Hello,

We hire out machines to scenery and exhibition workshops, and want a CNC hot-wire foam cutter with a turntable and a lathe head, 120 a year. Hirers work them hard among polystyrene crumbs, indoors at 10 to 35 °C. Our fitters must be able to change a motor or the wire on site with hand tools.

Blocks are 2,400 x 1,200 mm, glued up to 1,150 mm high, and weigh up to 145 kg. The wire must reach within 10 mm of the bed and travel at 50 mm/s. Some hirers fit a shaped-wire bar of 1 kg instead. Nothing may drop when the power is cut.

Turned pieces are up to 1,000 mm across and 35 kg, often 30 mm off centre, and turn at 5 rpm. Our faceplates fit a 20 mm shaft end with a flat. We bolt on our own tailstock upright, which must be set by hand along the bed. The turntable carries 60 kg on our platters: 750 mm across, 15 mm thick, with four M5 screws on a 60 mm circle. Their tops must lie level with the bed.

In use the machine may take 3.2 x 2.25 m of floor and 2.1 m of height, and weigh 150 kg. It must come apart to go in a van with a 3 m load bay.

It runs from our bench controller: one 37-pole lead, five stepper outputs (36 V, 3 A), 24 V for accessories, and 0 to 60 V at 2 A, safety extra-low voltage, for the wire. The wire must not make the frame live.

We aim to pay about €7,500 each, without the controller.

Regards,
Hire fleet purchasing

The designer's answer:

**What the foam asks for**

The wire must clear both ends of a 2,400 mm block, so I give it 2,440 mm along the bed. Upward it gets 1,290 mm, starting 7 mm above the bed. Melting needs little force, so the loads come from elsewhere:

- the block: 145 x 9.81 = 1,422 N, taken as 1,450 N on the bed
- each head: about 1.1 kg plus half the bar, 1.6 x 9.81 = 16 N
- an off-centre turned piece: 35 x 9.81 x 0.03 = 10.3 N m

**Moving the wire, not the block**

| Choice | Option | At the brief's limits | Result |
|---|---|---|---|
| Layout | Block moves past a fixed wire | 2 x 2,400 = 4,800 mm long | Over 3,200 |
| | Columns on lower rails only | 10 N of drag at the top: 10 x 1,357 / 132 = 103 N on the wheels | Rocks |
| | Columns between lower and upper rails | 2,898 mm long | Taken |
| Frame | Welded steel tube, 40 x 80 x 2 | 33.5 m x 3.6 kg = 121 kg; about 165 kg in all | Too heavy, and can't come apart |
| | Screwed aluminium slot profile | 33.5 m x 2.4 kg = 80 kg | Taken |
| Bed drive | 16 x 5 screw | 50 mm/s is 600 rpm; a 13 mm core on 2,680 mm whirls near 220 rpm | Fails |
| | Toothed belt | 50 mm a turn, so 60 rpm | Taken |

**A frame that is also the track**

The price aim rules out separate ground guides of 2.7 m. Acetal V wheels run in the long rails' own side slots. Each trolley has four, two of them on eccentric bushes that take up play.

All bars are 40 x 80 profile. Rails end in M8 screws whose heads slide into the next bar's slot, and a key reaches them through 11 mm holes.

A 1,200 mm block lies mainly on the two inner rails. Unpropped, each would sag 5FL³/384EI = 4.4 mm under 725 N (I = 59 cm⁴). Two legs under the turntable's bar halve the span and bring this below 1 mm.

The inner rails stand 790 mm apart, face to face, which leaves 20 mm round a 750 mm platter.

**Four corners in step**

Each trolley has its own motor. At 0.6 N m on a 7.96 mm pitch radius it pulls 75 N, so the four give 300 N. Accelerating 21 kg of gantry at 1 m/s² takes 21 N. The rest is for the preloaded wheels, whose drag must be measured.

Belt tension is limited by the motor's shaft, which bears 85 N where the belt runs. I set 38 N a strand, 76 N together. That just carries the 75 N of drive.

The column stands on the lower trolley. If it were also bolted to the upper one, any change in the rails' spacing would bind the wheels. A spring-steel leaf, 48 x 0.6 with 56 mm free, joins them instead. It gives upward at 12EI/L³ = 11 N/mm and stays stiff sideways.

**Heads that stay up**

The column is an extrusion of 60 x 30 mm, with the cable and one strand of the belt inside and wheel grooves in its narrow sides. The belt drive gives 75 N against 16 N. A 0.5 N m spring-applied brake on each head's motor holds 63 N without power.

The wire housings hang outside the rails, so their undersides can sink 23 mm below the bed's top while the wire stays 7 mm above it.

**A hot wire that stays tight**

There are 1,544 mm between the contacts. Heating by 350 K adds 1,544 x 14e-6 x 350 = 8 mm. A spring of 0.29 N/mm gives 10 N cold and about 8 N hot. The 0.25 mm wire has about 35 ohm, so 60 V drives 1.7 A.

Phenolic insulators and acetal blocks keep the live parts off the metal. A fan in each housing blows along the wire, to cool the length outside the foam.

**Turning foam**

A 25:1 planetary reducer makes 0.6 N m into 13.5 N m at 90% efficiency. At 5 rpm the motor turns at 125 rpm.

Half a 35 kg piece puts 172 N on the spindle's nose. With bearing centres 14 mm apart, the front 6204 carries 172 x 75.5 / 14 = 930 N, well inside its static rating of about 6,500 N.

The lathe's axis is 940 mm above the floor. The wire rises 582 mm above that, so a 500 mm radius fits. The turntable uses the same drive, with four castors under the platter's rim.

A beam across the inner rails takes the tailstock. Two knobs clamp it, and four bare 16 mm bearings on 12 mm guides stop it cocking. Wheels of 24 mm on 20 mm guides would overlap a 750 mm platter by 4 mm and 2.

**Pieces and processes**

At 120 machines a year, sawing, laser cutting and simple extrusion dies suit; moulds don't.

| Pieces | Material | Process |
|---|---|---|
| Posts, rails, bars | 6063-T6 slot profile | Sawn, drilled, tapped |
| Columns, wheel carriers, box covers, wire housings | 6063-T6 | Own extrusions, cut and drilled |
| Trolley and carriage plates, bearing blocks | 6061-T6 | Sawn or laser cut, then milled |
| End plates, strikers, lids | 5052-H32 | Laser cut; end plates folded |
| Wheels, idlers | Acetal | Turned |
| Bushes, eccentrics | Free-cutting steel | Turned |
| Belt anchors | S235, so the home sensor sees them | Sawn, milled |
| Spindles | C45 | Turned, keyway slotted |
| Deck, battens | Plywood, pine | Sawn, routed, drilled |

Motors, reducers, belts, pulleys, bearings, fans, castors and buffers are bought.

**Five outputs for eight motors**

The left bed motors share one output, the right ones another, and both head motors a third. Turntable and lathe have one each. Sharing a channel also keeps the heads from being driven apart.

The 37-pole socket sits in a junction box at the far end. A 21-core cable runs through an energy chain under the deck to the left lower trolley. Another climbs the left column, and a 14-core one crosses a tube to the right. Coiled leads feed the heads.

**Assembly and service**

Each lower rail gets its trolley, column and head on the bench. The sides slide into the near end rail, the posts drop over the screw heads, and the top frame follows. Deck, upper trolleys and cables go in last.

A trolley's motor comes out with its pulley once the cover is off and the belt slack. The turntable's bar unbolts and lifts out whole.

**Check**

| Target | Verdict |
|---|---|
| 120 a year | Met: no process needs more |
| Block size | Met, with 20 mm to spare at each end: 2,440 travel, 1,310 between long rails, wire to 1,297 above the bed. A full-length block must stand about 75 mm past the deck's near end, on the inner rails |
| Block of 145 kg | Met by calculation: even unpropped, an inner rail bears 725 x 2,680 / 8 / 14,750 mm³ = 16 MPa, against a yield of 170 |
| Wire within 10 mm | Met: 7 mm |
| 50 mm/s | To be tested, for wheel drag |
| 1 kg bar; no drop | Met for heads and bar: 16 N against 75 N driven and 63 N braked. Missed for an off-centre turned piece: the lathe has no brake, so the heavy side swings down. Before release its motor must get a spring-applied brake of 1 N m: 1 x 25 = 25 N m against 10.3. This lengthens the drive and covers the shaft's rear end, so how the pinion is pressed on has to be worked out anew; whether the 20 N m gearbox bears those 25 when the brake grips a turning piece is to be checked |
| Turned pieces | Met: 1,000 mm fits; 13.5 N m against 10.3; 5 rpm |
| Faceplate, platter | Met: 19.97 mm nose with a flat; four M5 on 60 mm; platter tops at 210 + 15 = 225 mm, the bed's height |
| Tailstock along the bed | Met with the platter off. With it on, the beam's bearings pass outside it: 395 - 16 = 379 mm from the bed's middle, against the platter's 375; but the beam's underside and a flush platter's top are both at 225 mm, with no gap. Before release the beam must get slide pads that lift it off the rails; sliding it over the platter is then to be tried |
| 60 kg on the turntable | To be tested: 6.2 N m if rolling drag is 3% |
| Space in use | Met: 2,898 x 2,013 x about 1,893 mm, over drive, fans and cable; 3,200 - 2,898 = 302 mm are left for the lathe's brake |
| 150 kg | Met on an estimate of 125 kg; to be weighed |
| 3 m van | Met: longest piece 2,680 mm |
| Hand-tool service | Met by layout, if spare turntable and lathe motors come with the gearbox's pinion pressed on; to be tried by a fitter |
| Hard use, crumbs, 35 °C | To be tested: only covers and shielded bearings; motors sit in boxes without fans; wear of wheels and belts needs an endurance run |
| Controller | Met: five outputs, one lead with 29 of its 37 poles used; the wire draws 1.7 A of the 2 |
| Frame not live | Met while the wire is whole; the controller must cut the supply if it breaks |
| €7,500 | Not costed: parts and labour must be priced before release; wheels in the frame's slots, stock profile and plates shared left and right serve it |

The model still lacks the lathe's brake, the drive changes that come with it, and the tailstock beam's slide pads.

Trade-offs I accept:

- The steppers have no encoders, so lost steps last until the next homing.
- A lower rail sags up to 1 mm under half the gantry.
- The wire stops 128 mm short of the lathe spindle's end.
- The turntable's drive clears the floor by only 7 mm.

design.py (build123d, millimetres) builds the pieces and their assembly, and ends with product, the parts list, where each made piece names the folder of its shop programs. Its other words: bodies: what moves as one, the first standing still; joins: how the copies of a body hold; joints: a tree, each at 0 in the pose drawn; stops: copies that meet at the end of a range; couples: gears, screws, belts and cables; springs: their two ends; cables: drawn only; order: each copy with the way it comes from, and how far; show: about six seconds of the product at work; bends: pressed aside as the other moves; carries: the load of its use; yearly: how many are made in a year; spec: the ratings, loads, sizes and flows of such a product; drives: what moves each axis; tools: tool points with their payload. Part 1 of 4:

FILE: design.py
"""Box-frame CNC hot-wire foam cutter with turntable and lathe head: x along the wire, y along the bed, z up."""
from collections import defaultdict, namedtuple
from functools import cache
from math import asin, atan2, cos, degrees, hypot, pi, radians, sin, sqrt, tan

from build123d import *


X, Y, Z = Vector(1, 0, 0), Vector(0, 1, 0), Vector(0, 0, 1)
BOTH = (-1, 1)
UP = (Align.CENTER, Align.CENTER, Align.MIN)
DOWN = (Align.CENTER, Align.CENTER, Align.MAX)

# Slot profile 40 x 80: 8 mm slots at 40 pitch, cores for M8
CELL, CORE, CORE_D, CORNER_R = 40, 20, 6.8, 2
SLOT_W, SLOT_BEVEL, LIP, SLOT_ROOM, SLOT_STEP, SLOT_DEPTH = 8.2, 1, 2.5, 21, 8, 13.7
PROFILE_WALL, PROFILE_WEB = 1.8, 2.1  # inner walls
ACCESS_D, END_THREAD = 11, 26

# Frame
FRAME_L, FRAME_W, FRAME_H = 2800, 1650, 1750
FOOT_H, DECK_Z, TOP_Z = 30, 225, 1660
RAIL_X, INNER_X = 675, 415
NEAR_Y, FAR_Y = -FRAME_L / 2 + CELL, FRAME_L / 2 - 2 * CELL  # the ends of the long rails
MID_Y, RAIL_L = (NEAR_Y + FAR_Y) / 2, FAR_Y - NEAR_Y
UNDER_Z = DECK_Z - 2 * CELL
LEVELS = (DECK_Z - CELL, TOP_Z - CELL)  # the middles of the lower and upper rails
POST_L, NEAR_L, FAR_L, BAY_L = FRAME_H - FOOT_H, FRAME_W - 4 * CELL, 2 * RAIL_X - CELL, 2 * INNER_X - CELL
BAY_PITCH, LEG_X, LEG_L = 350, 195, UNDER_Z - FOOT_H
LATHE_Z, LATHE_POST_L = 940, TOP_Z - 2 * CELL - DECK_Z
HANGER_D, HANGER_DROP = 5, 12

# Deck
DECK_W, DECK_L, DECK_T, DECK_Y, DECK_DROP = 219, 2400, 15, 20, 0.5
BATTEN, BATTEN_L, BATTEN_Y = 20, 2510, -35
REBATE_W, REBATE_H = 24, DECK_T + DECK_DROP - (CORE - BATTEN / 2)
BATTEN_SCREWS, DECK_SCREWS = (-1170, -390, 390, 1170), (-1110, -370, 370, 1110)
DECK_SCREW_X = (RAIL_X - INNER_X - CELL - BATTEN) / 2

# Tailstock beam
TAIL_L, TAIL_Y = 940, 1255
GUIDE_W, GUIDE_T, GUIDE_L, GUIDE_ROLLERS, GUIDE_PLAY = 12, 5, 120, 92, 0.2  # bare bearings under the beam, outside a 750 platter

# Stepper motor: NEMA 23 face, 6.35 shaft with a flat
MOTOR_SQ, MOTOR_HOLES, MOTOR_PILOT, MOTOR_BOSS, MOTOR_FLANGE = 56.4, 47.14, 38.1, 1.6, 5
MOTOR_D, MOTOR_L, SHAFT_D, SHAFT_L, SHAFT_FLAT = 56, 51, 6.35, 21, 0.5
PILOT_BORE = 38.2
BRAKE_D, BRAKE_L = 47, 33  # on the back of the two Y motors

# Belts T2.5 x 10 to DIN 7721 (a back of BELT_T under teeth of TOOTH_H) on 20-tooth pulleys
# Each is tensioned to 38 N. The 76 N lie 15.5 from the motor's face, where a NEMA 23 shaft bears 85 N.
BELT_W, BELT_T, BELT_PITCH, PULLEY_TEETH, PULLEY_R, PULLEY_MID, OVERHANG = 10, 0.6, 2.5, 20, 7.7, 13.5, 15.5
BELT_RATIO = 360 / (BELT_PITCH * PULLEY_TEETH)  # degrees of the motor to a millimetre
IDLER_R, IDLER_W, IDLER_RIM, IDLER_FLANGE, IDLER_SPACER = 10, 13, 11.5, 1, 5
IDLER_POST, IDLER_FOOT_D, IDLER_FOOT_T = 9.5, 18, 5
TOOTH_W, TOOTH_H, CLAMPED_TEETH = 1.5, 0.7, 12
CLAMP_L, CLAMP_T, CLAMP_R, CLAMP_HOLES, HEAD_CLAMP_W = CLAMPED_TEETH * BELT_PITCH, 3, 2, 18, 28
BELT_CLAMP_T, CLAMP_HEEL, CLAMP_SQUEEZE, CLAMP_SCREW_W = 5, 8.5, 0.15, 5
CLAMP_RECESS = BELT_T - CLAMP_SQUEEZE  # the clamp presses the belt before its heel seats
ANCHOR_W, ANCHOR_H, ANCHOR_L, ANCHOR_SCREWS, ANCHOR_SINK = 15, 20, 60, (0, -22), 5.5
ANCHOR_Y = {-1: NEAR_Y + 58, 1: FAR_Y - 38}
JACK, JACK_T, JACK_FOOT_SCREW, JACK_SCREW_W = 20, 3, 12, 13

# Guide wheels, their bearings (bore, outside, width) and their bushes
B608, B625, B6204 = (8, 22, 7), (5, 16, 5), (20, 47, 14)
Wheel = namedtuple("Wheel", "d width crown bearing lip")
Bush = namedtuple("Bush", "bore nose collar reach spigot")
X_WHEEL, Y_WHEEL = Wheel(32, 11, 5, B608, 18), Wheel(24, 8, 3, B625, 13)
X_BUSH, Y_BUSH = Bush(8.1, 12, 14, 9.5, 7.5), Bush(5.1, 8, 10, 15.5, 4.5)
NOSE_L, THROW, BUSH_PLAY, TYRE_PRESS, TYRE_BARB, WHEEL_PRELOAD, EASE = 2.5, 0.5, 0.04, 0.08, 0.3, 0.04, 0.3

# Trolley. u points outward from the rail's middle, v runs along the rail, w rises from the rail's face.
BOX_IN, BOX_OUT, BOX_W, BOX_H, BOX_GAP = -53, 197, 110, 78, 22
PLATE_T, COVER_T, END_T = 8, 2.5, 2
PLATE_W, FLOOR, ROOF = 104, BOX_GAP + PLATE_T, BOX_GAP + BOX_H
PLATE_END_V, COVER_LINE, COVER_SCREW_IN, COVER_SCREW_W = 35, 26, 9, (39, 77)
ROOF_BAND, ROOF_BAND_T = 34, 4  # thickens the roof for its threads
END_SCREWS = [(s * PLATE_END_V, BOX_GAP + PLATE_T / 2) for s in BOTH]
TAB_H, TAB_L, TAB_R, TAB_PLAY, TAB_PILOT = 50, 16, 2, 0.2, 2.3  # the end plates' tabs inside the cover
TAB_W, TAB_ROOT = sum(COVER_SCREW_W) / 2, BOX_W / 2 - COVER_T - TAB_PLAY - END_T - TAB_R
CARRIER_L, CARRIER_OUT, CARRIER_WEB, CARRIER_HEAD, CARRIER_HEAD_T, CARRIER_SHELF_T, CARRIER_SKIRT = 170, 54, 3, 12, 8, 8, -28
CARRIER_SCREW_U, CARRIER_SCREW_V, WHEEL_V = 47, 43, 66
WHEEL_U = CORE + X_WHEEL.d / 2 - (SLOT_W / 2 + SLOT_BEVEL - X_WHEEL.crown / 2) - WHEEL_PRELOAD
SHELF = -CORE + B608[2] / 2 + X_BUSH.reach
SKIRT_L, SKIRT_TOP = 76, SHELF - 1  # beyond this the skirt is cut away for the spanner
BELT_U, BELT_MID, PULLEY_U = -ANCHOR_W / 2 - BELT_T, FLOOR - OVERHANG, 20
IDLER_U, IDLER_V = BELT_U + BELT_T + IDLER_R, PULLEY_R + BELT_T + IDLER_R
X_SENSOR_V, X_SENSOR_W, SENSOR_L = 44, ANCHOR_H + 0.8, 40  # it sees the far belt anchor
FAR_BUFFER, NEAR_BUFFER = (20, 20), (30, 40)  # across and long; the near one keeps 32 between the left head and its post
STRIKER_W, STRIKER_H, STRIKER_T, STRIKER_R = 30, 57, 5, 2
X_BUFFER_U, TROLLEY_L = CARRIER_OUT - STRIKER_W / 2, CARRIER_L + 2 * STRIKER_T
STRIKER_SCREWS = [(CARRIER_OUT - CARRIER_HEAD / 2, w) for w in (BOX_GAP - CARRIER_HEAD_T / 2, SHELF + CARRIER_SHELF_T / 2)]
HOME_Y = FAR_Y - FAR_BUFFER[1] - TROLLEY_L / 2
X_TRAVEL = RAIL_L - TROLLEY_L - FAR_BUFFER[1] - NEAR_BUFFER[1]
BOARD_W, BOARD_L, BOARD_T, BOARD_R, BOARD_HOLE_V, BOARD_IN, BOARD_LIFT = 42, 76, 1.6, 2, 33, 22, 6
BOARD_U = BOX_IN + BOARD_IN
SOCKETS = {"trunk A": (-14, 0), "trunk B": (1, 0), "sensor": (14, -17), "X motor": (14, 0), "Y motor": (14, 16), "brake": (14, 29)}
HOOD_U, HOOD_SCREWS, HOOD_CUT, HOOD_CUT_R = 92, (70, 24), (58, 18), 3.5
TUBE, TUBE_T, TUBE_L, TUBE_SCREW_X, TUBE_INLET_X, TUBE_INLET_D = 25, 2, 1360, 665, 630, 18
TRUNK_D, CROSSING_D = 11, 9  # cables of 21 and 14 cores of 0.34 mm2
LEAD_W, GROMMET_HOLE, GLAND_V, GLAND_W, GLAND_M, GLAND_THREAD = 86, 9, 30, 76, 20, 9

# Column and its belt drive
COLUMN_U, COLUMN_W, COLUMN_D, COLUMN_T, COLUMN_ROOM, COLUMN_POCKET = 160, 60, 30, 2, 39, (51, 8)
COLUMN_X, COLUMN_Z = RAIL_X + COLUMN_U, UNDER_Z - BOX_GAP
COLUMN_L = TOP_Z + FLOOR - COLUMN_Z
GROOVE_W, GROOVE_DEPTH, COLUMN_PORTS, WINDOW = 7, 2.5, (48, 19), (14, 56)
Y_BELT_V, Y_MOTOR_U, Y_MOTOR_W, Y_IDLER_W = 23, COLUMN_U - OVERHANG, 64, 56
DUCT_D, DUCT_T, DUCT_LIP = 13, 1.5, -1  # an open channel that keeps the cable off the belt
TRUNK_V = COLUMN_T + (DUCT_D - COLUMN_D) / 2
Y_MOTOR_V, Y_IDLER_V = Y_BELT_V - PULLEY_R, Y_BELT_V - IDLER_R
BRACKET_FOOT, BRACKET_T, BRACKET_H, BRACKET_W, BRACKET_SCREW_U = 40, 5, 65, 57, 120
IDLER_BRACKET_FOOT, IDLER_BRACKET_H, IDLER_SLOT = 20, 40, 8
IDLER_BRACKET_U = COLUMN_U - B625[2] / 2 - IDLER_POST
# The column stands on the bottom trolley. A leaf joins it to the top one, so that the rails' spacing may stray by 3 either way
# (11 N a millimetre); the leaf is stiff along and across the rail
LEAF_W, LEAF_T, LEAF_FREE, LEAF_CLAMP, LEAF_CLAMP_T, LEAF_SCREW_V, FORK_W = 48, 0.6, 56, 20, 5, 14, 52
FORK_U = IDLER_BRACKET_U - IDLER_BRACKET_FOOT - LEAF_FREE
LEAF_L, LEAF_CLAMP_U = IDLER_BRACKET_U - FORK_U + LEAF_CLAMP, FORK_U - LEAF_CLAMP / 2
LEAF_SCREWS = [(LEAF_CLAMP_U, s * LEAF_SCREW_V) for s in BOTH]
INNER_PORTS = [(COLUMN_U - COLUMN_PORTS[0] / 2, s * COLUMN_PORTS[1] / 2) for s in BOTH]

# Wire heads
WIRE_Z, Y_TRAVEL = 232, 1290
CARRIAGE_L, CARRIAGE_H, CARRIAGE_T, Y_WHEEL_Z, SPACER_X, SPACER_D = 112, 60, 5, 17, 50, 12
CARRIAGE_V = Y_BELT_V - CARRIAGE_T
Y_WHEEL_X = COLUMN_W / 2 + Y_WHEEL.d / 2 - (GROOVE_W - Y_WHEEL.crown) / 2 - WHEEL_PRELOAD
Y_SENSOR, STOP_X = (-COLUMN_PORTS[0] / 2, 19), COLUMN_PORTS[0] / 2
STOP_W, STOP_D, STOP_SCREWS, Y_BUFFER, Y_BUFFER_V = 15, 20, 24, 15, 12
HOUSING, HOUSING_T, HOUSING_L, HOUSING_X, NOTCH_H, NOTCH_DEPTH = 60, 3, 228, 760, 42, 10
NOTCH_R = (NOTCH_H**2 / 4 + NOTCH_DEPTH**2) / (2 * NOTCH_DEPTH)
SPACER_L = 2 * CARRIAGE_V
HOUSING_Y = HOME_Y - CARRIAGE_V - HOUSING / 2
FAN, FAN_T, FAN_HOLES, GUARD_T, HOUSING_BOSS = 60, 15, 50, 1.5, 8
CONTACT_X, CONTACT_D, CONTACT_BORE, CONTACT_GROOVE = 12, 10, 6.2, 0.5
INSULATOR_HOLE, INSULATOR_D, INSULATOR_T, INSULATOR_SPIGOT = 11, 14, 3, 6
CONTACT_L = HOUSING - 2 * INSULATOR_SPIGOT
REAR_BAND, FRONT_BAND = (8, 12), (6, 10)  # thickness and width of the walls where they are tapped
LID_X, LID, LID_T, LID_R, LID_SCREWS, HATCH, HATCH_R = 176, (80, 44), 3, 3, 69, (58, 34), 7  # in the rear wall
LID_LEADS, LID_LEAD_Z, TERMINAL, TERMINAL_Z = 24, -8, (40, 12, 11), 9

# Wire tensioner, on the front of the left housing
TENSION, TENSION_T, TENSION_L, TENSION_X, TENSION_DROP = 20, 2, 238, 750, 3
BLOCK, BLOCK_L, BLOCK_R, BLOCK_HOLES, PIN_D, PIN_NECK, PIN_L, PIN_HOLE = 15.6, 24, 1, 12, 4, 2.8, 28, 7
TURN_PIN, SLIDE_PIN, ANCHOR_PIN, SLIDE_RANGE = 90, 132, 230, (-30, 20)  # 30 of wire let the heads differ by 300
STOP_BLOCK = SLIDE_PIN + SLIDE_RANGE[1] + BLOCK_L
TENSION_SCREWS = (TURN_PIN - BLOCK_HOLES, STOP_BLOCK + BLOCK_HOLES, ANCHOR_PIN - BLOCK_HOLES)
TENSION_Z = TENSION_DROP - (HOUSING - TENSION) / 2
SPRING_WIRE, SPRING_D, SPRING_COILS, SPRING_FREE, SPRING_L = 1, 10, 42, 59, ANCHOR_PIN - SLIDE_PIN - PIN_D
# The wire slants from the contact through the housing's front wall to the first pin. It turns little at each,
# so that it slips: the spring gives 10 N cold, 8 N hot and 19 N at the end of its travel.
WIRE_D, WIRE_HOLE = 0.25, 14
WRAP, NECK_WRAP = (CONTACT_D + WIRE_D) / 2 - CONTACT_GROOVE, (PIN_NECK + WIRE_D) / 2
WIRE_RUN, WIRE_RISE = TENSION_X + TURN_PIN - HOUSING_X - CONTACT_X, (HOUSING + TENSION) / 2
WIRE_SLANT = atan2(WIRE_RISE, WIRE_RUN) + asin((WRAP + NECK_WRAP) / hypot(WIRE_RUN, WIRE_RISE))
WIRE_HOLE_X = round(CONTACT_X + (WRAP + (HOUSING - HOUSING_T) / 2 * cos(WIRE_SLANT)) / sin(WIRE_SLANT))

# Rotary drive of turntable and lathe. z = 0 is the back of its profile.
SPINDLE_HOLE, SPINDLE_COLLAR, SPINDLE_SHOULDER, SPINDLE_TOP, SPINDLE_END, SPINDLE_FLAT, SPINDLE_FLAT_L = 30, 26, 44, 65, -31, 1.5, 18
SPINDLE_SEAT, SPINDLE_NOSE, CLIP_D, CLIP_W = 20.01, 19.97, 19, 1.3  # k5 seat; groove for a DIN 471 circlip
OUTPUT_D, OUTPUT_BORE_L, KEY, KEY_RISE, KEYWAY_L = 12, 24, 4, 1.8, 18  # DIN 6885 key
KEYWAY_W = KEY - 0.03  # P9, the standard's tight fit for a load that reverses
RELIEF_D, RELIEF_W = 16, 3  # where the keyway's tool runs out
BEARING_BLOCK, BEARING_BLOCK_H, BEARING_BLOCK_R, MOUNT_SCREW, MOUNT_SINK = 75.4, 33, 3, 31, 6  # it slides into the cover's bore as extruded
REDUCER_SQ, REDUCER_L, REDUCER_RATIO = 57, 48, 25
SLEEVE, SLEEVE_T, SLEEVE_L, SLEEVE_SCREW, SLEEVE_LEAD = 80, 2, 135, 16, 112
HUB_D, HUB_T, HUB_BOSS, HUB_H, HUB_PCD, HUB_SCREW_Z = 88, 6, 40, SPINDLE_TOP - SPINDLE_SHOULDER, 60, 8
CASTOR_H, CASTOR_WHEEL = 25, 22

# Junction box under the far end rail
JUNCTION_X, JUNCTION_L, JUNCTION_SCREW_V, SOCKET_W, SOCKET_HOLE, SOCKET_SCREWS, JUNCTION_LEAD_V = -220, 160, 42, 66, 30, 32, 36
JUNCTION_BOARDS = (BOARD_IN - JUNCTION_L / 2, 30)
EARTH, LUG_T, LUG_L, LOCK_WASHER_T = (-20, -30), 0.8, 14, 0.5

# Energy chain 15 x 20 in a tray under the left deck strip
CHAIN, CHAIN_ROOM, CHAIN_R, CHAIN_END_L, CHAIN_SCREWS = (28, 20), (20, 15), 55, 30, 12
CHAIN_X, CHAIN_FIXED_Y, CHAIN_MOVING_Y, CHAIN_LOOP_Y = -556, 25, HOME_Y + 30, HOME_Y + 70
TRAY_W, TRAY_H, TRAY_T, TRAY_L, TRAY_Y, TRAY_Z, STAYS = 40, 20, 3, 1300, 650, 15, (-550, 0, 550)
CHAIN_Z, CHAIN_WALL = TRAY_Z + TRAY_T + CHAIN[1] / 2, (CHAIN[1] - CHAIN_ROOM[1]) / 2
STAY_W, STAY_T, STAY_R, STAY_X, STAY_TOP = 25, 4, 4, -INNER_X - CORE, 180
STAY_DROP, STAY_REACH = STAY_TOP - TRAY_Z + STAY_T, STAY_X - CHAIN_X + TRAY_W / 2
TRUNK_Z, P_CLIP_T, P_CLIP_REACH = UNDER_Z + BOX_GAP - GLAND_W, 1.2, 12
ARM_A, ARM_B, ARM_T, ARM_L = 80, 40, 3, 90
ARM_X, ARM_Z = -RAIL_X - BOX_IN + END_T, CHAIN_Z + 2 * CHAIN_R + CHAIN[1] / 2 + ARM_T


# ---------------------------------------------------------------- features that many pieces share
# A hole: its mouth, its way in, drill and depth; the tap and its depth; a countersink; a fine pitch; a reamer.
Bore = namedtuple("Bore", "at along d depth tap thread sink pitch ream", defaults=(None,) * 5)
TAP_DRILL = {3: 2.5, 4: 3.3, 5: 4.2, 6: 5, 8: 6.8}
PITCH = {3: 0.5, 4: 0.7, 5: 0.8, 6: 1, 8: 1.25}
WASHER_T = {5: 1.2, 6: 1.6, 8: 1.6}
CLEAR = {3: 3.4, 4: 4.5, 5: 5.5, 6: 6.6, 8: 9}


def tapped(at, along, m, thread, blind=False):
    return Bore(at, along, TAP_DRILL[m], thread + (4 * PITCH[m] if blind else 0), m, thread)


def grid(a, b):
    return [(s * a / 2, t * b / 2) for s in BOTH for t in BOTH]


def drill(holes):
    """Cuts the holes in the piece that is being built."""
    drills, taps = [], []
    for h in holes:
        mouth = Plane(h.at, z_dir=h.along)
        drills.append(Solid.make_cylinder((h.ream or h.d) / 2, h.depth, mouth))
        if h.tap:
            taps.append(Solid.make_cylinder(h.tap / 2, h.thread, mouth))
        if h.sink:
            taps.append(Solid.make_cone(h.sink / 2, h.d / 2, (h.sink - h.d) / 2, mouth))
    for cutters in filter(None, (drills, taps)):
        add(cutters, mode=Mode.SUBTRACT)


def outline(points, plane=Plane.XY):
    with BuildSketch(plane) as sketch:
        with BuildLine():
            Polyline(*points, close=True)
        make_face()
    return sketch.sketch


def turned(outside, inside=None):
    """Revolves an outside and a bore, both lists of (r, z) with z rising."""
    inside = inside or [(0, outside[0][1]), (0, outside[-1][1])]
    revolve(outline([*outside, *inside[::-1]], Plane.XZ), Axis.Z)


def eased(r, z0, z1, c=EASE):
    """A diameter from z0 to z1 with both ends chamfered."""
    return [(r - c, z0), (r, z0 + c), (r, z1 - c), (r - c, z1)]


def straight(d, z0, z1):
    return [(d / 2, z0), (d / 2, z1)]


def angle_section(leg_a, leg_b, wall, plane):
    """An angle with its outer corner at the origin."""
    return outline([(0, 0), (leg_a, 0), (leg_a, wall), (wall, wall), (wall, leg_b), (0, leg_b)], plane)


def flange_section(root, r, t, reach, plane):
    """A leg that is bent up from a sheet of thickness t; the bend begins at root, and the leg ends reach over the sheet's underside."""
    with BuildSketch(plane) as sketch:
        with Locations((root, r + t)):
            Circle(r + t)
            Circle(r, mode=Mode.SUBTRACT)
            Rectangle(r + t, r + t, align=(Align.MIN, Align.MAX), mode=Mode.INTERSECT)
        with Locations((root + r, r + t)):
            Rectangle(t, reach - r - t, align=(Align.MIN, Align.MIN))
    return sketch.sketch


def sheet(thickness, centre, w, h, r, holes):
    """A flat piece with round corners and round holes (x, y, d)."""
    with BuildPart() as piece:
        with BuildSketch():
            with Locations(centre):
                RectangleRounded(w, h, r)
            for x, y, d in holes:
                with Locations((x, y)):
                    Circle(d / 2, mode=Mode.SUBTRACT)
        extrude(amount=thickness)
    return piece.part


def square_tube(side, wall, plane=Plane.XY):
    with BuildSketch(plane) as sketch:
        RectangleRounded(side, side, 1)
        Rectangle(side - 2 * wall, side - 2 * wall, mode=Mode.SUBTRACT)
    return sketch.sketch


# ---------------------------------------------------------------- frame
@cache
def profile_section():
    mouth, room, step, floor = SLOT_W / 2, SLOT_ROOM / 2, CORE - SLOT_STEP, CORE - SLOT_DEPTH
    root = room - (step - floor)
    half = [(mouth + SLOT_BEVEL, CORE), (mouth, CORE - SLOT_BEVEL), (mouth, CORE - LIP), (room, CORE - LIP), (room, step), (root, floor)]
    slot = outline([*half, *[(-x, y) for x, y in half[::-1]]])
    skin, rib = CORE - PROFILE_WALL, room + PROFILE_WALL
    web = step - room - PROFILE_WEB * sqrt(2)
    quarter = [(CORE - rib, skin), (CORE - rib, rib + web), (CORE - floor, floor + web)]
    side = [*quarter, *[(x, -y) for x, y in quarter[::-1]]]
    hollow = outline([*side, *[(-x, y) for x, y in side[::-1]]][::-1])
    with BuildSketch() as section:
        RectangleRounded(2 * CELL, CELL, CORNER_R)
        with Locations(*[Pos(s * CORE, 0) * Rot(0, 0, turn) for s in BOTH for turn in (0, 180, -90 * s)]):
            add(slot, mode=Mode.SUBTRACT)
        add(hollow, mode=Mode.SUBTRACT)
        with Locations(*grid(CELL + skin + rib, skin + rib)):
            Rectangle(skin - rib, skin - rib, mode=Mode.SUBTRACT)
        with GridLocations(CELL, 0, 2, 1):
            Circle(CORE_D / 2, mode=Mode.SUBTRACT)
    return section.sketch


def profile(length, holes):
    with BuildPart() as piece:
        extrude(profile_section(), length, dir=Z)
        drill(holes)
    return piece.part


def end_taps(length):
    return [tapped((s * CORE, 0, z), way, 8, END_THREAD, blind=True) for z, way in ((0, Z), (length, -Z)) for s in BOTH]


def access_wide(core, z, side=1):
    """A way for the key from a broad face to the screw head in the opposite slot."""
    return Bore((core * CORE, side * CORE, z), -side * Y, ACCESS_D, CELL - SLOT_DEPTH + 2)


def access_narrow(z, side=1):
    return Bore((side * CELL, 0, z), -side * X, ACCESS_D, 2 * CELL - SLOT_DEPTH + 2)


def rail_joints(length, xs):
    return [access_wide(core, length / 2 + s * x) for x in xs for s in BOTH for core in BOTH]


def across(z, d):
    return Bore((0, CORE, z), -Y, d, CELL)


FOOT_TAP = tapped((CORE, 0, 0), Z, 8, END_THREAD, blind=True)
POST_JOINTS = [z + s * CORE - FOOT_H for z in LEVELS for s in BOTH]
POST_HOLES = [FOOT_TAP, *[access_narrow(z) for z in POST_JOINTS], across(POST_L - HANGER_DROP, HANGER_D)]
LATHE_POST_JOINTS = [FAR_L / 2 + s * CORE for s in BOTH]
# Length and holes of each cut of the profile
PROFILES = {
    "Near post": (POST_L, POST_HOLES),
    "Far post left": (POST_L, [*POST_HOLES, *[access_wide(-1, z, 1) for z in POST_JOINTS]]),
    "Far post right": (POST_L, [*POST_HOLES, *[access_wide(-1, z, -1) for z in POST_JOINTS]]),
    "Long rail": (RAIL_L, end_taps(RAIL_L)),
    "Inner rail": (RAIL_L, [*end_taps(RAIL_L), *[access_wide(-1, RAIL_L / 2 + k * BAY_PITCH + s * CORE) for k in BOTH for s in BOTH],
                            *[Bore((-CORE, CORE, RAIL_L / 2 + s * CORE), -Y, CLEAR[8], CELL) for s in BOTH]]),
    "Near lower rail": (NEAR_L, [*end_taps(NEAR_L), *rail_joints(NEAR_L, (INNER_X, RAIL_X))]),
    "Near upper rail": (NEAR_L, [*end_taps(NEAR_L), *rail_joints(NEAR_L, (RAIL_X,))]),
    "Far lower rail": (FAR_L, [*end_taps(FAR_L), *rail_joints(FAR_L, (INNER_X,)), *[access_narrow(z, -1) for z in LATHE_POST_JOINTS]]),
    "Far upper rail": (FAR_L, [*end_taps(FAR_L), *[access_narrow(z) for z in LATHE_POST_JOINTS]]),
    "Bay bar": (BAY_L, [*end_taps(BAY_L), across(BAY_L / 2, CLEAR[8])]),
    "Turntable bar": (BAY_L, [*end_taps(BAY_L), *rail_joints(BAY_L, (LEG_X,)), across(BAY_L / 2, SPINDLE_HOLE),
                              *[across(BAY_L / 2 + s * BAY_PITCH, CLEAR[8]) for s in BOTH]]),
    "Leg": (LEG_L, [FOOT_TAP, *end_taps(LEG_L)[2:]]),
    "Lathe post": (LATHE_POST_L, [*end_taps(LATHE_POST_L), across(LATHE_Z - DECK_Z, SPINDLE_HOLE)]),
    "Tailstock beam": (TAIL_L, [across(TAIL_L / 2 + s * INNER_X, CLEAR[8]) for s in BOTH]),
}


def make_near_post():
    return profile(*PROFILES["Near post"])


def make_far_post_left():
    return profile(*PROFILES["Far post left"])


def make_far_post_right():
    return profile(*PROFILES["Far post right"])


def make_long_rail():
    return profile(*PROFILES["Long rail"])


def make_inner_rail():
    return profile(*PROFILES["Inner rail"])


def make_near_lower_rail():
    return profile(*PROFILES["Near lower rail"])


def make_near_upper_rail():
    return profile(*PROFILES["Near upper rail"])


def make_far_lower_rail():
    return profile(*PROFILES["Far lower rail"])


def make_far_upper_rail():
    return profile(*PROFILES["Far upper rail"])


def make_bay_bar():
    return profile(*PROFILES["Bay bar"])


def make_turntable_bar():
    return profile(*PROFILES["Turntable bar"])


def make_leg():
    return profile(*PROFILES["Leg"])


def make_lathe_post():
    return profile(*PROFILES["Lathe post"])


def make_tailstock_beam():
    return profile(*PROFILES["Tailstock beam"])


GUIDE_HOLES = [
    *[Bore((0, s * CORE, 0), -Z, CLEAR[5], GUIDE_T) for s in BOTH],
    *[tapped((0, s * GUIDE_ROLLERS / 2, 0), -Z, 5, GUIDE_T) for s in BOTH],
]


def make_tailstock_guide():
    """It lies under the beam, and carries two rollers against the inner rail's face, so that the beam can't cock and jam."""
    with BuildPart() as piece:
        Box(GUIDE_W, GUIDE_L, GUIDE_T, align=DOWN)
        drill(GUIDE_HOLES)
    return piece.part


DECK_HOLES = [Bore((s * DECK_SCREW_X, y, DECK_T), -Z, CLEAR[3], DECK_T, sink=6.2) for s in BOTH for y in DECK_SCREWS]


def make_deck_strip():
    with BuildPart() as piece:
        Box(DECK_W, DECK_L, DECK_T, align=UP)
        with GridLocations(DECK_W - REBATE_W, 0, 2, 1):
            Box(REBATE_W, DECK_L, REBATE_H, align=UP, mode=Mode.SUBTRACT)
        drill(DECK_HOLES)
    return piece.part


BATTEN_HOLES = [
    *[Bore((BATTEN / 2, y, 0), -X, CLEAR[5], BATTEN) for y in BATTEN_SCREWS],
    *[Bore((0, y + DECK_Y - BATTEN_Y, BATTEN / 2), -Z, 2, BATTEN) for y in DECK_SCREWS],
]


def make_batten():
    with BuildPart() as piece:
        Box(BATTEN, BATTEN_L, BATTEN)
        drill(BATTEN_HOLES)
    return piece.part


# ---------------------------------------------------------------- trolleys
def through_plate(u, v, d, **more):
    return Bore((u, v, FLOOR), -Z, d, PLATE_T, **more)


def plate_taps(points, m):
    return [tapped((u, v, FLOOR), -Z, m, PLATE_T) for u, v in points]


def edge_taps(u0, u1):
    return [tapped((u, v, w), way, 4, 10, blind=True) for u, way in ((u0, X), (u1, -X)) for v, w in END_SCREWS]


def board_taps(u):
    return plate_taps([(u, s * BOARD_HOLE_V) for s in BOTH], 3)


DRIVE_HOLES = [
    *plate_taps([(PULLEY_U + u, v) for u, v in grid(MOTOR_HOLES, MOTOR_HOLES)], 4),
    *plate_taps([(IDLER_U, s * IDLER_V) for s in BOTH], 5),
    *board_taps(BOARD_U),
    *[through_plate(u, v, CLEAR[5]) for u, v in grid(2 * CARRIER_SCREW_U, 2 * CARRIER_SCREW_V)],
]
# Each of the two plates serves left and right.
TROLLEY_HOLES = [
    *DRIVE_HOLES,
    *[through_plate(0, s * X_SENSOR_V, 7, tap=8, thread=PLATE_T, pitch=1) for s in BOTH],
    *[through_plate(BRACKET_SCREW_U, 2 * k * Y_MOTOR_V, CLEAR[5]) for k in (-1, 0, 1)],
    *[through_plate(COLUMN_U + u, v, CLEAR[5], sink=11.2) for u, v in grid(*COLUMN_PORTS)],
]
FORK_HOLES = [*DRIVE_HOLES, *plate_taps(LEAF_SCREWS, 5)]


def drive_plate(opening, holes):
    with BuildPart() as piece:
        with BuildSketch(Plane.XY.offset(BOX_GAP)):
            with Locations(((BOX_IN + BOX_OUT) / 2, 0)):
                Rectangle(BOX_OUT - BOX_IN, PLATE_W)
            with Locations((PULLEY_U, 0)):
                Circle(PILOT_BORE / 2, mode=Mode.SUBTRACT)
            add(opening, mode=Mode.SUBTRACT)
        extrude(amount=PLATE_T)
        drill([*holes, *edge_taps(BOX_IN, BOX_OUT)])
    return piece.part


def make_trolley_plate():
    """The column stands on it; belt and cable go through its window."""
    with BuildSketch() as window:
        with Locations((COLUMN_U, 0)):
            SlotOverall(WINDOW[1], WINDOW[0], rotation=90)
    return drive_plate(window.sketch, TROLLEY_HOLES)


def make_fork_plate():
    """The top trolley's plate; the column's head floats in its fork."""
    with BuildSketch() as fork:
        with Locations((BOX_OUT, 0)):
            RectangleRounded(2 * (BOX_OUT - FORK_U), FORK_W, CORNER_R)
    return drive_plate(fork.sketch, FORK_HOLES)


# Thickness, middle, width, height, corner radius and holes of each plain piece of sheet
SHEETS = {
    "Striker": (STRIKER_T, (X_BUFFER_U, BOX_GAP - STRIKER_H / 2), STRIKER_W, STRIKER_H, STRIKER_R, []),
    "Column leaf": (LEAF_T, (IDLER_BRACKET_U - LEAF_L / 2, 0), LEAF_L, LEAF_W, CORNER_R, [(u, v, CLEAR[5]) for u, v in (*LEAF_SCREWS, *INNER_PORTS)]),
    "Leaf clamp": (LEAF_CLAMP_T, (LEAF_CLAMP_U, 0), LEAF_CLAMP, LEAF_W, CORNER_R, [(u, v, CLEAR[5]) for u, v in LEAF_SCREWS]),
    "Head clamp": (CLAMP_T, (0, 0), HEAD_CLAMP_W, CLAMP_L, CLAMP_R, [(s * CLAMP_HOLES / 2, 0, CLEAR[4]) for s in BOTH]),
    "Housing lid": (LID_T, (0, 0), *LID, LID_R, [(s * x / 2, z, d) for x, z, d in ((LID_SCREWS, 0, CLEAR[4]), (LID_LEADS, LID_LEAD_Z, GROMMET_HOLE)) for s in BOTH]),
}


STRIKER_HOLES = [Bore((u, w, 0), Z, CLEAR[4], STRIKER_T) for u, w in STRIKER_SCREWS]


def make_striker():
    """It closes an end of the inner wheel carrier, and meets the buffer's whole face."""
    with BuildPart() as piece:
        add(sheet(*SHEETS["Striker"]))
        drill(STRIKER_HOLES)
    return piece.part


def make_column_leaf():
    return sheet(*SHEETS["Column leaf"])


def make_leaf_clamp():
    return sheet(*SHEETS["Leaf clamp"])


CARRIER_HOLES = [
    *[Bore((WHEEL_U, s * WHEEL_V, SHELF), Z, X_BUSH.nose - 0.2, CARRIER_SHELF_T, ream=X_BUSH.nose) for s in BOTH],
    *[tapped((CARRIER_SCREW_U, s * CARRIER_SCREW_V, BOX_GAP), -Z, 5, CARRIER_HEAD_T) for s in BOTH],
    *[tapped((u, s * CARRIER_L / 2, w), -s * Y, 4, 10, blind=True) for u, w in STRIKER_SCREWS for s in BOTH],
]


def carrier_section():
    """An extrusion beside the rail: its head is screwed under the plate, its shelf holds two wheels, its skirt hangs between them."""
    web, head, neck, shelf_top, toe = CARRIER_OUT - CARRIER_WEB, CARRIER_OUT - CARRIER_HEAD, BOX_GAP - CARRIER_HEAD_T, SHELF + CARRIER_SHELF_T, CORE + 2
    with BuildSketch() as section:
        add(outline([(CARRIER_OUT, CARRIER_SKIRT), (CARRIER_OUT, BOX_GAP), (head, BOX_GAP), (head, neck), (web, neck), (web, shelf_top),
                     (toe, shelf_top), (toe, SHELF), (web, SHELF), (web, CARRIER_SKIRT)]))
        fillet(section.vertices(), 0.8)
    return section.sketch


def make_wheel_carrier():
    with BuildPart() as piece:
        extrude(Plane.XZ * carrier_section(), CARRIER_L / 2, both=True)
        with Locations(*[(CARRIER_OUT, s * CARRIER_L / 2, SKIRT_TOP) for s in BOTH]):
            Box(2 * CARRIER_HEAD, CARRIER_L - SKIRT_L, SKIRT_TOP - CARRIER_SKIRT, align=DOWN, mode=Mode.SUBTRACT)
        drill(CARRIER_HOLES)
    return piece.part


@cache
def cover_section():
    """An extruded hood with a line along each side."""
    inner = BOX_W / 2 - COVER_T
    half = [(BOX_W / 2, ROOF), (BOX_W / 2, BOX_GAP), (inner, BOX_GAP), (inner, ROOF - COVER_T), (ROOF_BAND / 2, ROOF - COVER_T), (ROOF_BAND / 2, ROOF - ROOF_BAND_T)]
    with BuildSketch() as section:
        add(outline([*half, *[(-v, w) for v, w in half[::-1]]][::-1]))
        fillet(section.vertices().group_by(Axis.Y)[-1], 1)
        with Locations(*[(s * BOX_W / 2, BOX_GAP + COVER_LINE) for s in BOTH]):
            RegularPolygon(0.7, 4, mode=Mode.SUBTRACT)
    return section.sketch


def cover_holes(u0, u1):
    return [Bore((u, s * BOX_W / 2, w), -s * Y, CLEAR[3], COVER_T) for u in (u0 + COVER_SCREW_IN, u1 - COVER_SCREW_IN) for w in COVER_SCREW_W for s in BOTH]


def cover(u0, u1, holes=(), window=None):
    with BuildPart() as piece:
        extrude(Plane.YZ.offset(u0) * cover_section(), u1 - u0, dir=X)
        drill([*cover_holes(u0, u1), *holes])
        if window:
            with BuildSketch(Plane.XY.offset(ROOF)):
                with Locations((HOOD_U, 0)):
                    RectangleRounded(*window, HOOD_CUT_R)
            extrude(amount=-ROOF_BAND_T, mode=Mode.SUBTRACT)
    return piece.part


TOP_COVER_HOLES = [*[tapped((HOOD_U + u, v, ROOF), -Z, 3, ROOF_BAND_T) for u, v in grid(*HOOD_SCREWS)], tapped((TUBE_SCREW_X - RAIL_X, 0, ROOF), -Z, 4, ROOF_BAND_T)]


def make_top_cover():
    return cover(BOX_IN, BOX_OUT, TOP_COVER_HOLES, HOOD_CUT)


def make_bottom_cover():
    return cover(BOX_IN, BOX_OUT)


def make_junction_cover():
    return cover(-JUNCTION_L / 2, JUNCTION_L / 2)


# The openings (v, w, d) of each kind of end plate, beside its screw holes
END_PLATES = {
    "End plate": [],
    "Lead end plate": [(0, LEAD_W, GROMMET_HOLE)],
    "Gland end plate": [(GLAND_V, GLAND_W, GLAND_M + 0.5)],
    "Socket end plate": [(0, SOCKET_W, SOCKET_HOLE), *[(s * JUNCTION_LEAD_V, SOCKET_W, GROMMET_HOLE) for s in BOTH]],
}
SOCKET_FIXINGS = [(v, SOCKET_W + w, CLEAR[3]) for v, w in grid(SOCKET_SCREWS, SOCKET_SCREWS)]
END_R, RELIEF_ROOT = 1, TAB_ROOT - END_T


def end_plate(openings):
    """It is screwed to the plate's end; its two tabs take the cover's screws."""
    with BuildPart() as piece:
        with BuildSketch():
            with Locations((0, BOX_GAP + BOX_H / 2)):
                RectangleRounded(BOX_W, BOX_H, END_R)
            with Locations(*[(s * BOX_W / 2, TAB_W) for s in BOTH]):
                Rectangle(BOX_W - 2 * TAB_ROOT, TAB_H, mode=Mode.SUBTRACT)
                with GridLocations(0, TAB_H + END_T, 1, 2):  # bend reliefs
                    SlotOverall(BOX_W - 2 * RELIEF_ROOT, END_T, mode=Mode.SUBTRACT)
            for v, w, d in [*openings, *[(v, w, CLEAR[4]) for v, w in END_SCREWS]]:
                with Locations((v, w)):
                    Circle(d / 2, mode=Mode.SUBTRACT)
        extrude(amount=END_T)
        for s in BOTH:
            extrude(flange_section(TAB_ROOT, TAB_R, END_T, TAB_L + END_T, Plane((0, TAB_W, END_T), s * X, s * Y)), TAB_H / 2, both=True)
        drill([Bore((-BOX_W / 2, w, -COVER_SCREW_IN), X, TAB_PILOT, BOX_W) for w in COVER_SCREW_W])
    return piece.part


def make_end_plate():
    return end_plate(END_PLATES["End plate"])


def make_lead_end_plate():
    return end_plate(END_PLATES["Lead end plate"])


def make_gland_end_plate():
    return end_plate(END_PLATES["Gland end plate"])


def make_socket_end_plate():
    return end_plate([*END_PLATES["Socket end plate"], *SOCKET_FIXINGS])


JUNCTION_HOLES = [
    *[hole for u in JUNCTION_BOARDS for hole in board_taps(u)],
    *plate_taps([EARTH], 4),
    *[through_plate(0, s * JUNCTION_SCREW_V, CLEAR[5]) for s in BOTH],
    *edge_taps(-JUNCTION_L / 2, JUNCTION_L / 2),
]


def make_junction_plate():
    with BuildPart() as piece:
        with Locations((0, 0, BOX_GAP)):
            Box(JUNCTION_L, PLATE_W, PLATE_T, align=UP)
        drill(JUNCTION_HOLES)
    return piece.part


def make_distribution_board():
    with BuildPart() as piece:
        with BuildSketch():
            RectangleRounded(BOARD_W, BOARD_L, BOARD_R)
            with GridLocations(0, 2 * BOARD_HOLE_V, 1, 2):
                Circle(1.6, mode=Mode.SUBTRACT)
        extrude(amount=BOARD_T)
    return piece.part


TUBE_HOLES = [
    *[Bore((s * TUBE_INLET_X, 0, TUBE / 2), -Z, TUBE_INLET_D, TUBE_T + 1) for s in BOTH],
    *[Bore((s * TUBE_SCREW_X, 0, TUBE / 2), -Z, CLEAR[4], TUBE) for s in BOTH],
]


def make_cable_tube():
    with BuildPart() as piece:
        extrude(square_tube(TUBE, TUBE_T, Plane.YZ), TUBE_L / 2, both=True)
        drill(TUBE_HOLES)
    return piece.part


ANCHOR_FIXINGS = [Bore((0, y, ANCHOR_H), -Z, CLEAR[5], ANCHOR_H) for y in ANCHOR_SCREWS]
ANCHOR_COUNTERBORES = [Bore((0, y, ANCHOR_H), -Z, 9.5, ANCHOR_SINK) for y in ANCHOR_SCREWS]
ANCHOR_TAPS = [
    *[tapped((-ANCHOR_W / 2, s * CLAMP_HOLES / 2, CLAMP_SCREW_W), X, 4, ANCHOR_W) for s in BOTH],
    tapped((0, ANCHOR_L / 2, JACK_SCREW_W), -Y, 5, 19, blind=True),
]


def make_belt_anchor():
    """The jack draws it along the rail's slot to tension the belt. It is of steel, so that the home sensor sees it."""
    with BuildPart() as piece:
        Box(ANCHOR_W, ANCHOR_L, ANCHOR_H, align=UP)
        drill([*ANCHOR_FIXINGS, *ANCHOR_TAPS])
        drill(ANCHOR_COUNTERBORES)
    return piece.part


JACK_HOLES = [Bore((JACK_FOOT_SCREW, 0, 0), Z, CLEAR[5], JACK_T), Bore((0, 0, JACK_SCREW_W), X, CLEAR[5], JACK_T)]


def make_belt_jack():
    """Its screw only pulls the slackened anchor up to the belt's tension; the anchor's own screws then hold it."""
    with BuildPart() as piece:
        extrude(angle_section(JACK, JACK, JACK_T, Plane.XZ), JACK / 2, both=True)
        drill(JACK_HOLES)
    return piece.part


TEETH = [(k - (CLAMPED_TEETH - 1) / 2) * BELT_PITCH for k in range(CLAMPED_TEETH)]
BELT_CLAMP_HOLES = [Bore((s * CLAMP_HOLES / 2, CLAMP_SCREW_W, 0), Z, CLEAR[4], BELT_CLAMP_T) for s in BOTH]


def make_belt_clamp():
    """Its grooves take twelve teeth of a T2.5 belt. Its screws go through the heel, beside the belt."""
    with BuildPart() as piece:
        Box(CLAMP_L, ANCHOR_H, BELT_CLAMP_T, align=(Align.CENTER, Align.MIN, Align.MIN))
        with Locations((0, ANCHOR_H, 0)):
            Box(CLAMP_L, 2 * (ANCHOR_H - CLAMP_HEEL), CLAMP_RECESS, align=UP, mode=Mode.SUBTRACT)
        with BuildSketch(Plane.XY.offset(CLAMP_RECESS)):
            with Locations(*[(x, ANCHOR_H) for x in TEETH]):
                SlotOverall(2 * (ANCHOR_H - CLAMP_HEEL), TOOTH_W, rotation=90)
        extrude(amount=TOOTH_H, mode=Mode.SUBTRACT)
        drill(BELT_CLAMP_HOLES)
    return piece.part


def make_head_clamp():
    """It presses both ends of the column's belt, six teeth each, into the grooves of the carriage plate."""
    return sheet(*SHEETS["Head clamp"])


# ---------------------------------------------------------------- the energy chain's tray and arm
TRAY_HOLES = [
    *[Bore((x, 0, TRAY_T), -Z, CLEAR[3], TRAY_T, sink=6.7) for x in STAYS],
    *[Bore((CHAIN_FIXED_Y - TRAY_Y, s * CHAIN_SCREWS / 2, TRAY_T), -Z, CLEAR[3], TRAY_T) for s in BOTH],
]


def make_chain_tray():
    with BuildPart() as piece:
        Box(TRAY_L, TRAY_W, TRAY_H, align=UP)
        with Locations((0, 0, TRAY_T)):
            Box(TRAY_L, TRAY_W - 2 * TRAY_T, TRAY_H, align=UP, mode=Mode.SUBTRACT)
        drill(TRAY_HOLES)
    return piece.part


STAY_ROOT = STAY_DROP - STAY_R - STAY_T
STAY_HOLES = [
    Bore((STAY_TOP - UNDER_Z - CORE, 0, 0), Z, CLEAR[5], STAY_T),
    tapped((STAY_TOP - TRUNK_Z - P_CLIP_REACH, 0, 0), Z, 4, STAY_T),
    tapped((STAY_DROP, 0, STAY_X - CHAIN_X), -X, 3, STAY_T),
]


def make_tray_stay():
    """It hangs from the inner rail's slot, and reaches under the tray."""
    with BuildPart() as piece:
        Box(STAY_ROOT, STAY_W, STAY_T, align=(Align.MIN, Align.CENTER, Align.MIN))
        extrude(flange_section(STAY_ROOT, STAY_R, STAY_T, STAY_REACH, Plane.XZ), STAY_W / 2, both=True)
        drill(STAY_HOLES)
    return piece.part


ARM_HOLES = [
    *[Bore((0, v, ARM_Z - UNDER_Z + w), X, CLEAR[4], ARM_T) for v, w in END_SCREWS],
    *[Bore((CHAIN_X - ARM_X + s * CHAIN_SCREWS / 2, HOME_Y - CHAIN_MOVING_Y, 0), Z, CLEAR[3], ARM_T) for s in BOTH],
]


def make_chain_arm():
    """It shares the end plate's two screws, and tows the chain."""
    with BuildPart() as piece:
        extrude(angle_section(ARM_A, ARM_B, ARM_T, Plane.XZ), ARM_L / 2, both=True)
        drill(ARM_HOLES)
    return piece.part


# ---------------------------------------------------------------- wheels, idlers and bushes
def bearing_seat(width, bearing, lip):
    """A bore that takes the bearing from below, against a lip; a barb all round closes behind it."""
    r, half, face = (bearing[1] - TYRE_PRESS) / 2, width / 2, bearing[2] / 2
    mouth = [(r + 0.1, z) for z in sorted({-half, -face - 1.5})]
    barb = straight(2 * (r - TYRE_BARB), -face - 0.9, -face - 0.5)
    return [*mouth, *barb, *straight(2 * r, -face, face), *straight(lip, face, half)]


def wheel_lines(w):
    rim = w.d / 2 - (w.width - w.crown) / 2
    return [(rim, -w.width / 2), (w.d / 2, -w.crown / 2), (w.d / 2, w.crown / 2), (rim, w.width / 2)], bearing_seat(w.width, w.bearing, w.lip)


def idler_lines():
    half, run = IDLER_W / 2, IDLER_W / 2 - IDLER_FLANGE
    tread = [(IDLER_RIM, -half), (IDLER_RIM, -run), (IDLER_R, -run), (IDLER_R, run), (IDLER_RIM, run), (IDLER_RIM, half)]
    return tread, bearing_seat(IDLER_W, B625, Y_WHEEL.lip)


def bush_lines(b, collar_r):
    """A nose for the bearing's inner ring, a collar, and a spigot for the reamed hole."""
    spigot, end = (b.nose - BUSH_PLAY) / 2, b.reach + b.spigot
    return [(b.nose / 2, 0), (b.nose / 2, NOSE_L), (collar_r, NOSE_L), (collar_r, b.reach), (spigot, b.reach), (spigot, end - EASE), (spigot - EASE, end)]

def contact_lines():
    """It leaves room for the lead's lug under it."""
    top, foot = CONTACT_L / 2, LUG_T - CONTACT_L / 2
    groove = straight(CONTACT_D - 2 * CONTACT_GROOVE, -CONTACT_GROOVE, CONTACT_GROOVE)
    return [*straight(CONTACT_D, foot, -CONTACT_GROOVE), *groove, *straight(CONTACT_D, CONTACT_GROOVE, top)], straight(CONTACT_BORE, foot, top)


def insulator_lines():
    r = INSULATOR_HOLE / 2 - 0.05
    return [(INSULATOR_D / 2, -INSULATOR_T), (INSULATOR_D / 2, 0), (r, 0), (r, INSULATOR_SPIGOT - EASE),
            (r - EASE, INSULATOR_SPIGOT)], straight(CONTACT_BORE, -INSULATOR_T, INSULATOR_SPIGOT)


# Outside and bore of each small turned piece
TURNED = {
    "Trolley wheel": wheel_lines(X_WHEEL),
    "Head wheel": wheel_lines(Y_WHEEL),
    "Idler": idler_lines(),
    "Trolley bush": (bush_lines(X_BUSH, X_BUSH.collar / 2), straight(X_BUSH.bore, 0, X_BUSH.reach + X_BUSH.spigot)),
    "Head bush": (bush_lines(Y_BUSH, Y_BUSH.collar / 2), straight(Y_BUSH.bore, 0, Y_BUSH.reach + Y_BUSH.spigot)),
    "Idler spacer": (straight(Y_BUSH.nose, 0, IDLER_SPACER), straight(Y_BUSH.bore, 0, IDLER_SPACER)),
    "Idler post": ([*straight(Y_BUSH.nose, 0, IDLER_POST - IDLER_FOOT_T), *straight(IDLER_FOOT_D, IDLER_POST - IDLER_FOOT_T, IDLER_POST)],
                   straight(Y_BUSH.bore, 0, IDLER_POST)),
    "Housing spacer": (straight(SPACER_D, 0, SPACER_L), straight(CLEAR[5], 0, SPACER_L)),
    "Wire contact": contact_lines(),
    "Insulator": insulator_lines(),
}


def ring(outside, inside):
    with BuildPart() as piece:
        turned(outside, inside)
    return piece.part


def make_trolley_wheel():
    return ring(*TURNED["Trolley wheel"])


def make_head_wheel():
    return ring(*TURNED["Head wheel"])


def make_idler():
    return ring(*TURNED["Idler"])


def make_trolley_bush():
    return ring(*TURNED["Trolley bush"])


def make_head_bush():
    return ring(*TURNED["Head bush"])


def make_idler_spacer():
    return ring(*TURNED["Idler spacer"])


def make_idler_post():
    """Its broad foot bridges the bracket's slot."""
    return ring(*TURNED["Idler post"])


def make_housing_spacer():
    return ring(*TURNED["Housing spacer"])


def make_wire_contact():
    return ring(*TURNED["Wire contact"])


def make_insulator():
    return ring(*TURNED["Insulator"])


def eccentric_hole(b):
    return Bore((THROW, 0, 0), Z, b.bore, b.reach + b.spigot)


def eccentric(b):
    """A spanner on its hexagon turns the wheel into the track; the axle's nut then locks it."""
    with BuildPart() as piece:
        turned(bush_lines(b, b.collar))
        with BuildSketch():
            RegularPolygon(b.collar / 2, 6, major_radius=False)
        extrude(amount=b.reach + b.spigot, mode=Mode.INTERSECT)
        drill([eccentric_hole(b)])
    return piece.part


def make_trolley_eccentric():
    return eccentric(X_BUSH)


def make_head_eccentric():
    return eccentric(Y_BUSH)


# ---------------------------------------------------------------- columns and heads
STOP_Z = {-1: WIRE_Z - CARRIAGE_H - Y_BUFFER, 1: WIRE_Z + Y_TRAVEL + CARRIAGE_H + Y_BUFFER}
COLUMN_HOLES = [
    *[tapped((u, v, z), way, 5, 16, blind=True) for u, v in grid(*COLUMN_PORTS) for z, way in ((0, Z), (COLUMN_L, -Z))],
    *[tapped((u, COLUMN_D / 2, z - COLUMN_Z), -Y, 4, 12.5, blind=True)
      for u, z in (*[(STOP_X, z + s * STOP_SCREWS / 2) for z in STOP_Z.values() for s in BOTH], (Y_SENSOR[0], WIRE_Z + Y_SENSOR[1]))],
]


def column_section():
    """An extrusion with one hollow and a wheel groove in each narrow side. The belt runs in the hollow, the cable in a channel on its wall."""
    groove = outline([(0, GROOVE_W / 2), (-GROOVE_DEPTH, GROOVE_W / 2 - GROOVE_DEPTH), (-GROOVE_DEPTH, GROOVE_DEPTH - GROOVE_W / 2), (0, -GROOVE_W / 2)])
    with BuildSketch() as section:
        RectangleRounded(COLUMN_W, COLUMN_D, CORNER_R)
        RectangleRounded(COLUMN_ROOM, COLUMN_D - 2 * COLUMN_T, 1, mode=Mode.SUBTRACT)
        RectangleRounded(*COLUMN_POCKET, 1, mode=Mode.SUBTRACT)
        with Locations((0, TRUNK_V)):
            Circle(DUCT_D / 2 + DUCT_T)
            Circle(DUCT_D / 2, mode=Mode.SUBTRACT)
        with Locations((0, DUCT_LIP)):
            Rectangle(DUCT_D + 2 * DUCT_T, DUCT_D / 2, align=(Align.CENTER, Align.MIN), mode=Mode.SUBTRACT)
        fillet([p for p in section.vertices() if abs(p.Y - DUCT_LIP) < 0.01 and abs(p.X) < DUCT_D], 0.4)
        with Locations(*grid(*COLUMN_PORTS)):
            Circle(TAP_DRILL[5] / 2, mode=Mode.SUBTRACT)
        with Locations(*grid(COLUMN_ROOM, COLUMN_PORTS[1])):  # the ports are open over 60 degrees
            Rectangle(COLUMN_PORTS[0] - COLUMN_ROOM, TAP_DRILL[5] / 2, mode=Mode.SUBTRACT)
        with PolarLocations(COLUMN_W / 2, 2):
            add(groove, mode=Mode.SUBTRACT)
    return section.sketch


def make_column():
    with BuildPart() as piece:
        extrude(column_section(), COLUMN_L, dir=Z)
        drill(COLUMN_HOLES)
    return piece.part


# The brackets have their outer corner at the origin, the foot along x and the upright along z.
BRACKET_FACE = Y_MOTOR_U + BRACKET_T
MOTOR_BRACKET_FACE = [tapped((0, v, Y_MOTOR_W - FLOOR + w), X, 4, BRACKET_T) for v, w in grid(MOTOR_HOLES, MOTOR_HOLES)]
MOTOR_BRACKET_FOOT = [tapped((BRACKET_FACE - BRACKET_SCREW_U, s * Y_MOTOR_V, 0), Z, 5, BRACKET_T) for s in BOTH]
IDLER_BRACKET_HOLES = [Bore((IDLER_BRACKET_U - u, v, 0), Z, CLEAR[5], BRACKET_T) for u, v in INNER_PORTS]
IDLER_SLOT_Z = Y_IDLER_W - FLOOR - LEAF_T


def make_motor_bracket():
    with BuildPart() as piece:
        extrude(angle_section(BRACKET_FOOT, BRACKET_H, BRACKET_T, Plane.XZ), BRACKET_W / 2, both=True)
        drill([Bore((0, 0, Y_MOTOR_W - FLOOR), X, PILOT_BORE, BRACKET_T), *MOTOR_BRACKET_FACE, *MOTOR_BRACKET_FOOT])
    return piece.part


def make_idler_bracket():
    """It clamps the leaf onto the column's head. The idler's axle is pulled along one of the slots to tension the belt; the other slot serves the other side."""
    with BuildPart() as piece:
        extrude(angle_section(IDLER_BRACKET_FOOT, IDLER_BRACKET_H, BRACKET_T, Plane.XZ), LEAF_W / 2, both=True)
        with BuildSketch(Plane.YZ):
            with Locations(*[(s * Y_IDLER_V, IDLER_SLOT_Z) for s in BOTH]):
                SlotCenterToCenter(IDLER_SLOT, CLEAR[5], rotation=90)
        extrude(amount=BRACKET_T, mode=Mode.SUBTRACT)
        drill(IDLER_BRACKET_HOLES)
    return piece.part


STOP_HOLES = [*[Bore((0, STOP_D, s * STOP_SCREWS / 2), -Y, CLEAR[4], STOP_D) for s in BOTH], tapped((0, Y_BUFFER_V, CARRIAGE_H / 2), -Z, 4, 11.5, blind=True)]


def make_stop_block():
    """One at each end of the column carries a buffer; one on the carriage meets the buffers end on."""
    with BuildPart() as piece:
        Box(STOP_W, STOP_D, CARRIAGE_H, align=(Align.CENTER, Align.MIN, Align.CENTER))
        drill(STOP_HOLES)
    return piece.part


CARRIAGE_HOLES = [
    *[Bore((x, y, 0), Z, Y_BUSH.nose - 0.2, CARRIAGE_T, ream=Y_BUSH.nose) for x, y in grid(2 * Y_WHEEL_X, 2 * Y_WHEEL_Z)],
    *[Bore((s * SPACER_X, 0, 0), Z, CLEAR[5], CARRIAGE_T) for s in BOTH],
    *[tapped((s * CLAMP_HOLES / 2, 0, 0), Z, 4, CARRIAGE_T) for s in BOTH],
    *[tapped((STOP_X, s * STOP_SCREWS / 2, 0), Z, 4, CARRIAGE_T) for s in BOTH],
    Bore((*Y_SENSOR, 0), Z, 7, CARRIAGE_T, tap=8, thread=CARRIAGE_T, pitch=1),
]
CARRIAGE_R, TOOTH_RUN = 4, BELT_W + 0.4
TOOTH_GROOVES = [(0, y) for y in TEETH]


def make_carriage_plate():
    with BuildPart() as piece:
        with BuildSketch():
            RectangleRounded(CARRIAGE_L, CARRIAGE_H, CARRIAGE_R)
        extrude(amount=CARRIAGE_T)
        with BuildSketch():  # for the teeth of a T2.5 belt
            with Locations(*TOOTH_GROOVES):
                SlotCenterToCenter(TOOTH_RUN, TOOTH_W)
        extrude(amount=TOOTH_H, mode=Mode.SUBTRACT)
        drill(CARRIAGE_HOLES)
    return piece.part


HOUSING_HOLES = [
    *[tapped((HOUSING_L, y, z), -X, 4, 12, blind=True) for y, z in grid(FAN_HOLES, FAN_HOLES)],
    *[tapped((COLUMN_X - HOUSING_X + s * SPACER_X, HOUSING / 2, 0), -Y, 5, REAR_BAND[0]) for s in BOTH],
    *[tapped((LID_X + s * LID_SCREWS / 2, HOUSING / 2, 0), -Y, 4, REAR_BAND[0]) for s in BOTH],
    Bore((CONTACT_X, 0, HOUSING / 2), -Z, INSULATOR_HOLE, HOUSING),
]
LEFT_HOUSING_HOLES = [
    *HOUSING_HOLES,
    *[tapped((x + TENSION_X - HOUSING_X, -HOUSING / 2, TENSION_Z), Y, 4, FRONT_BAND[0]) for x in TENSION_SCREWS],
    Bore((WIRE_HOLE_X, -HOUSING / 2, 0), Y, WIRE_HOLE, HOUSING_T),
]
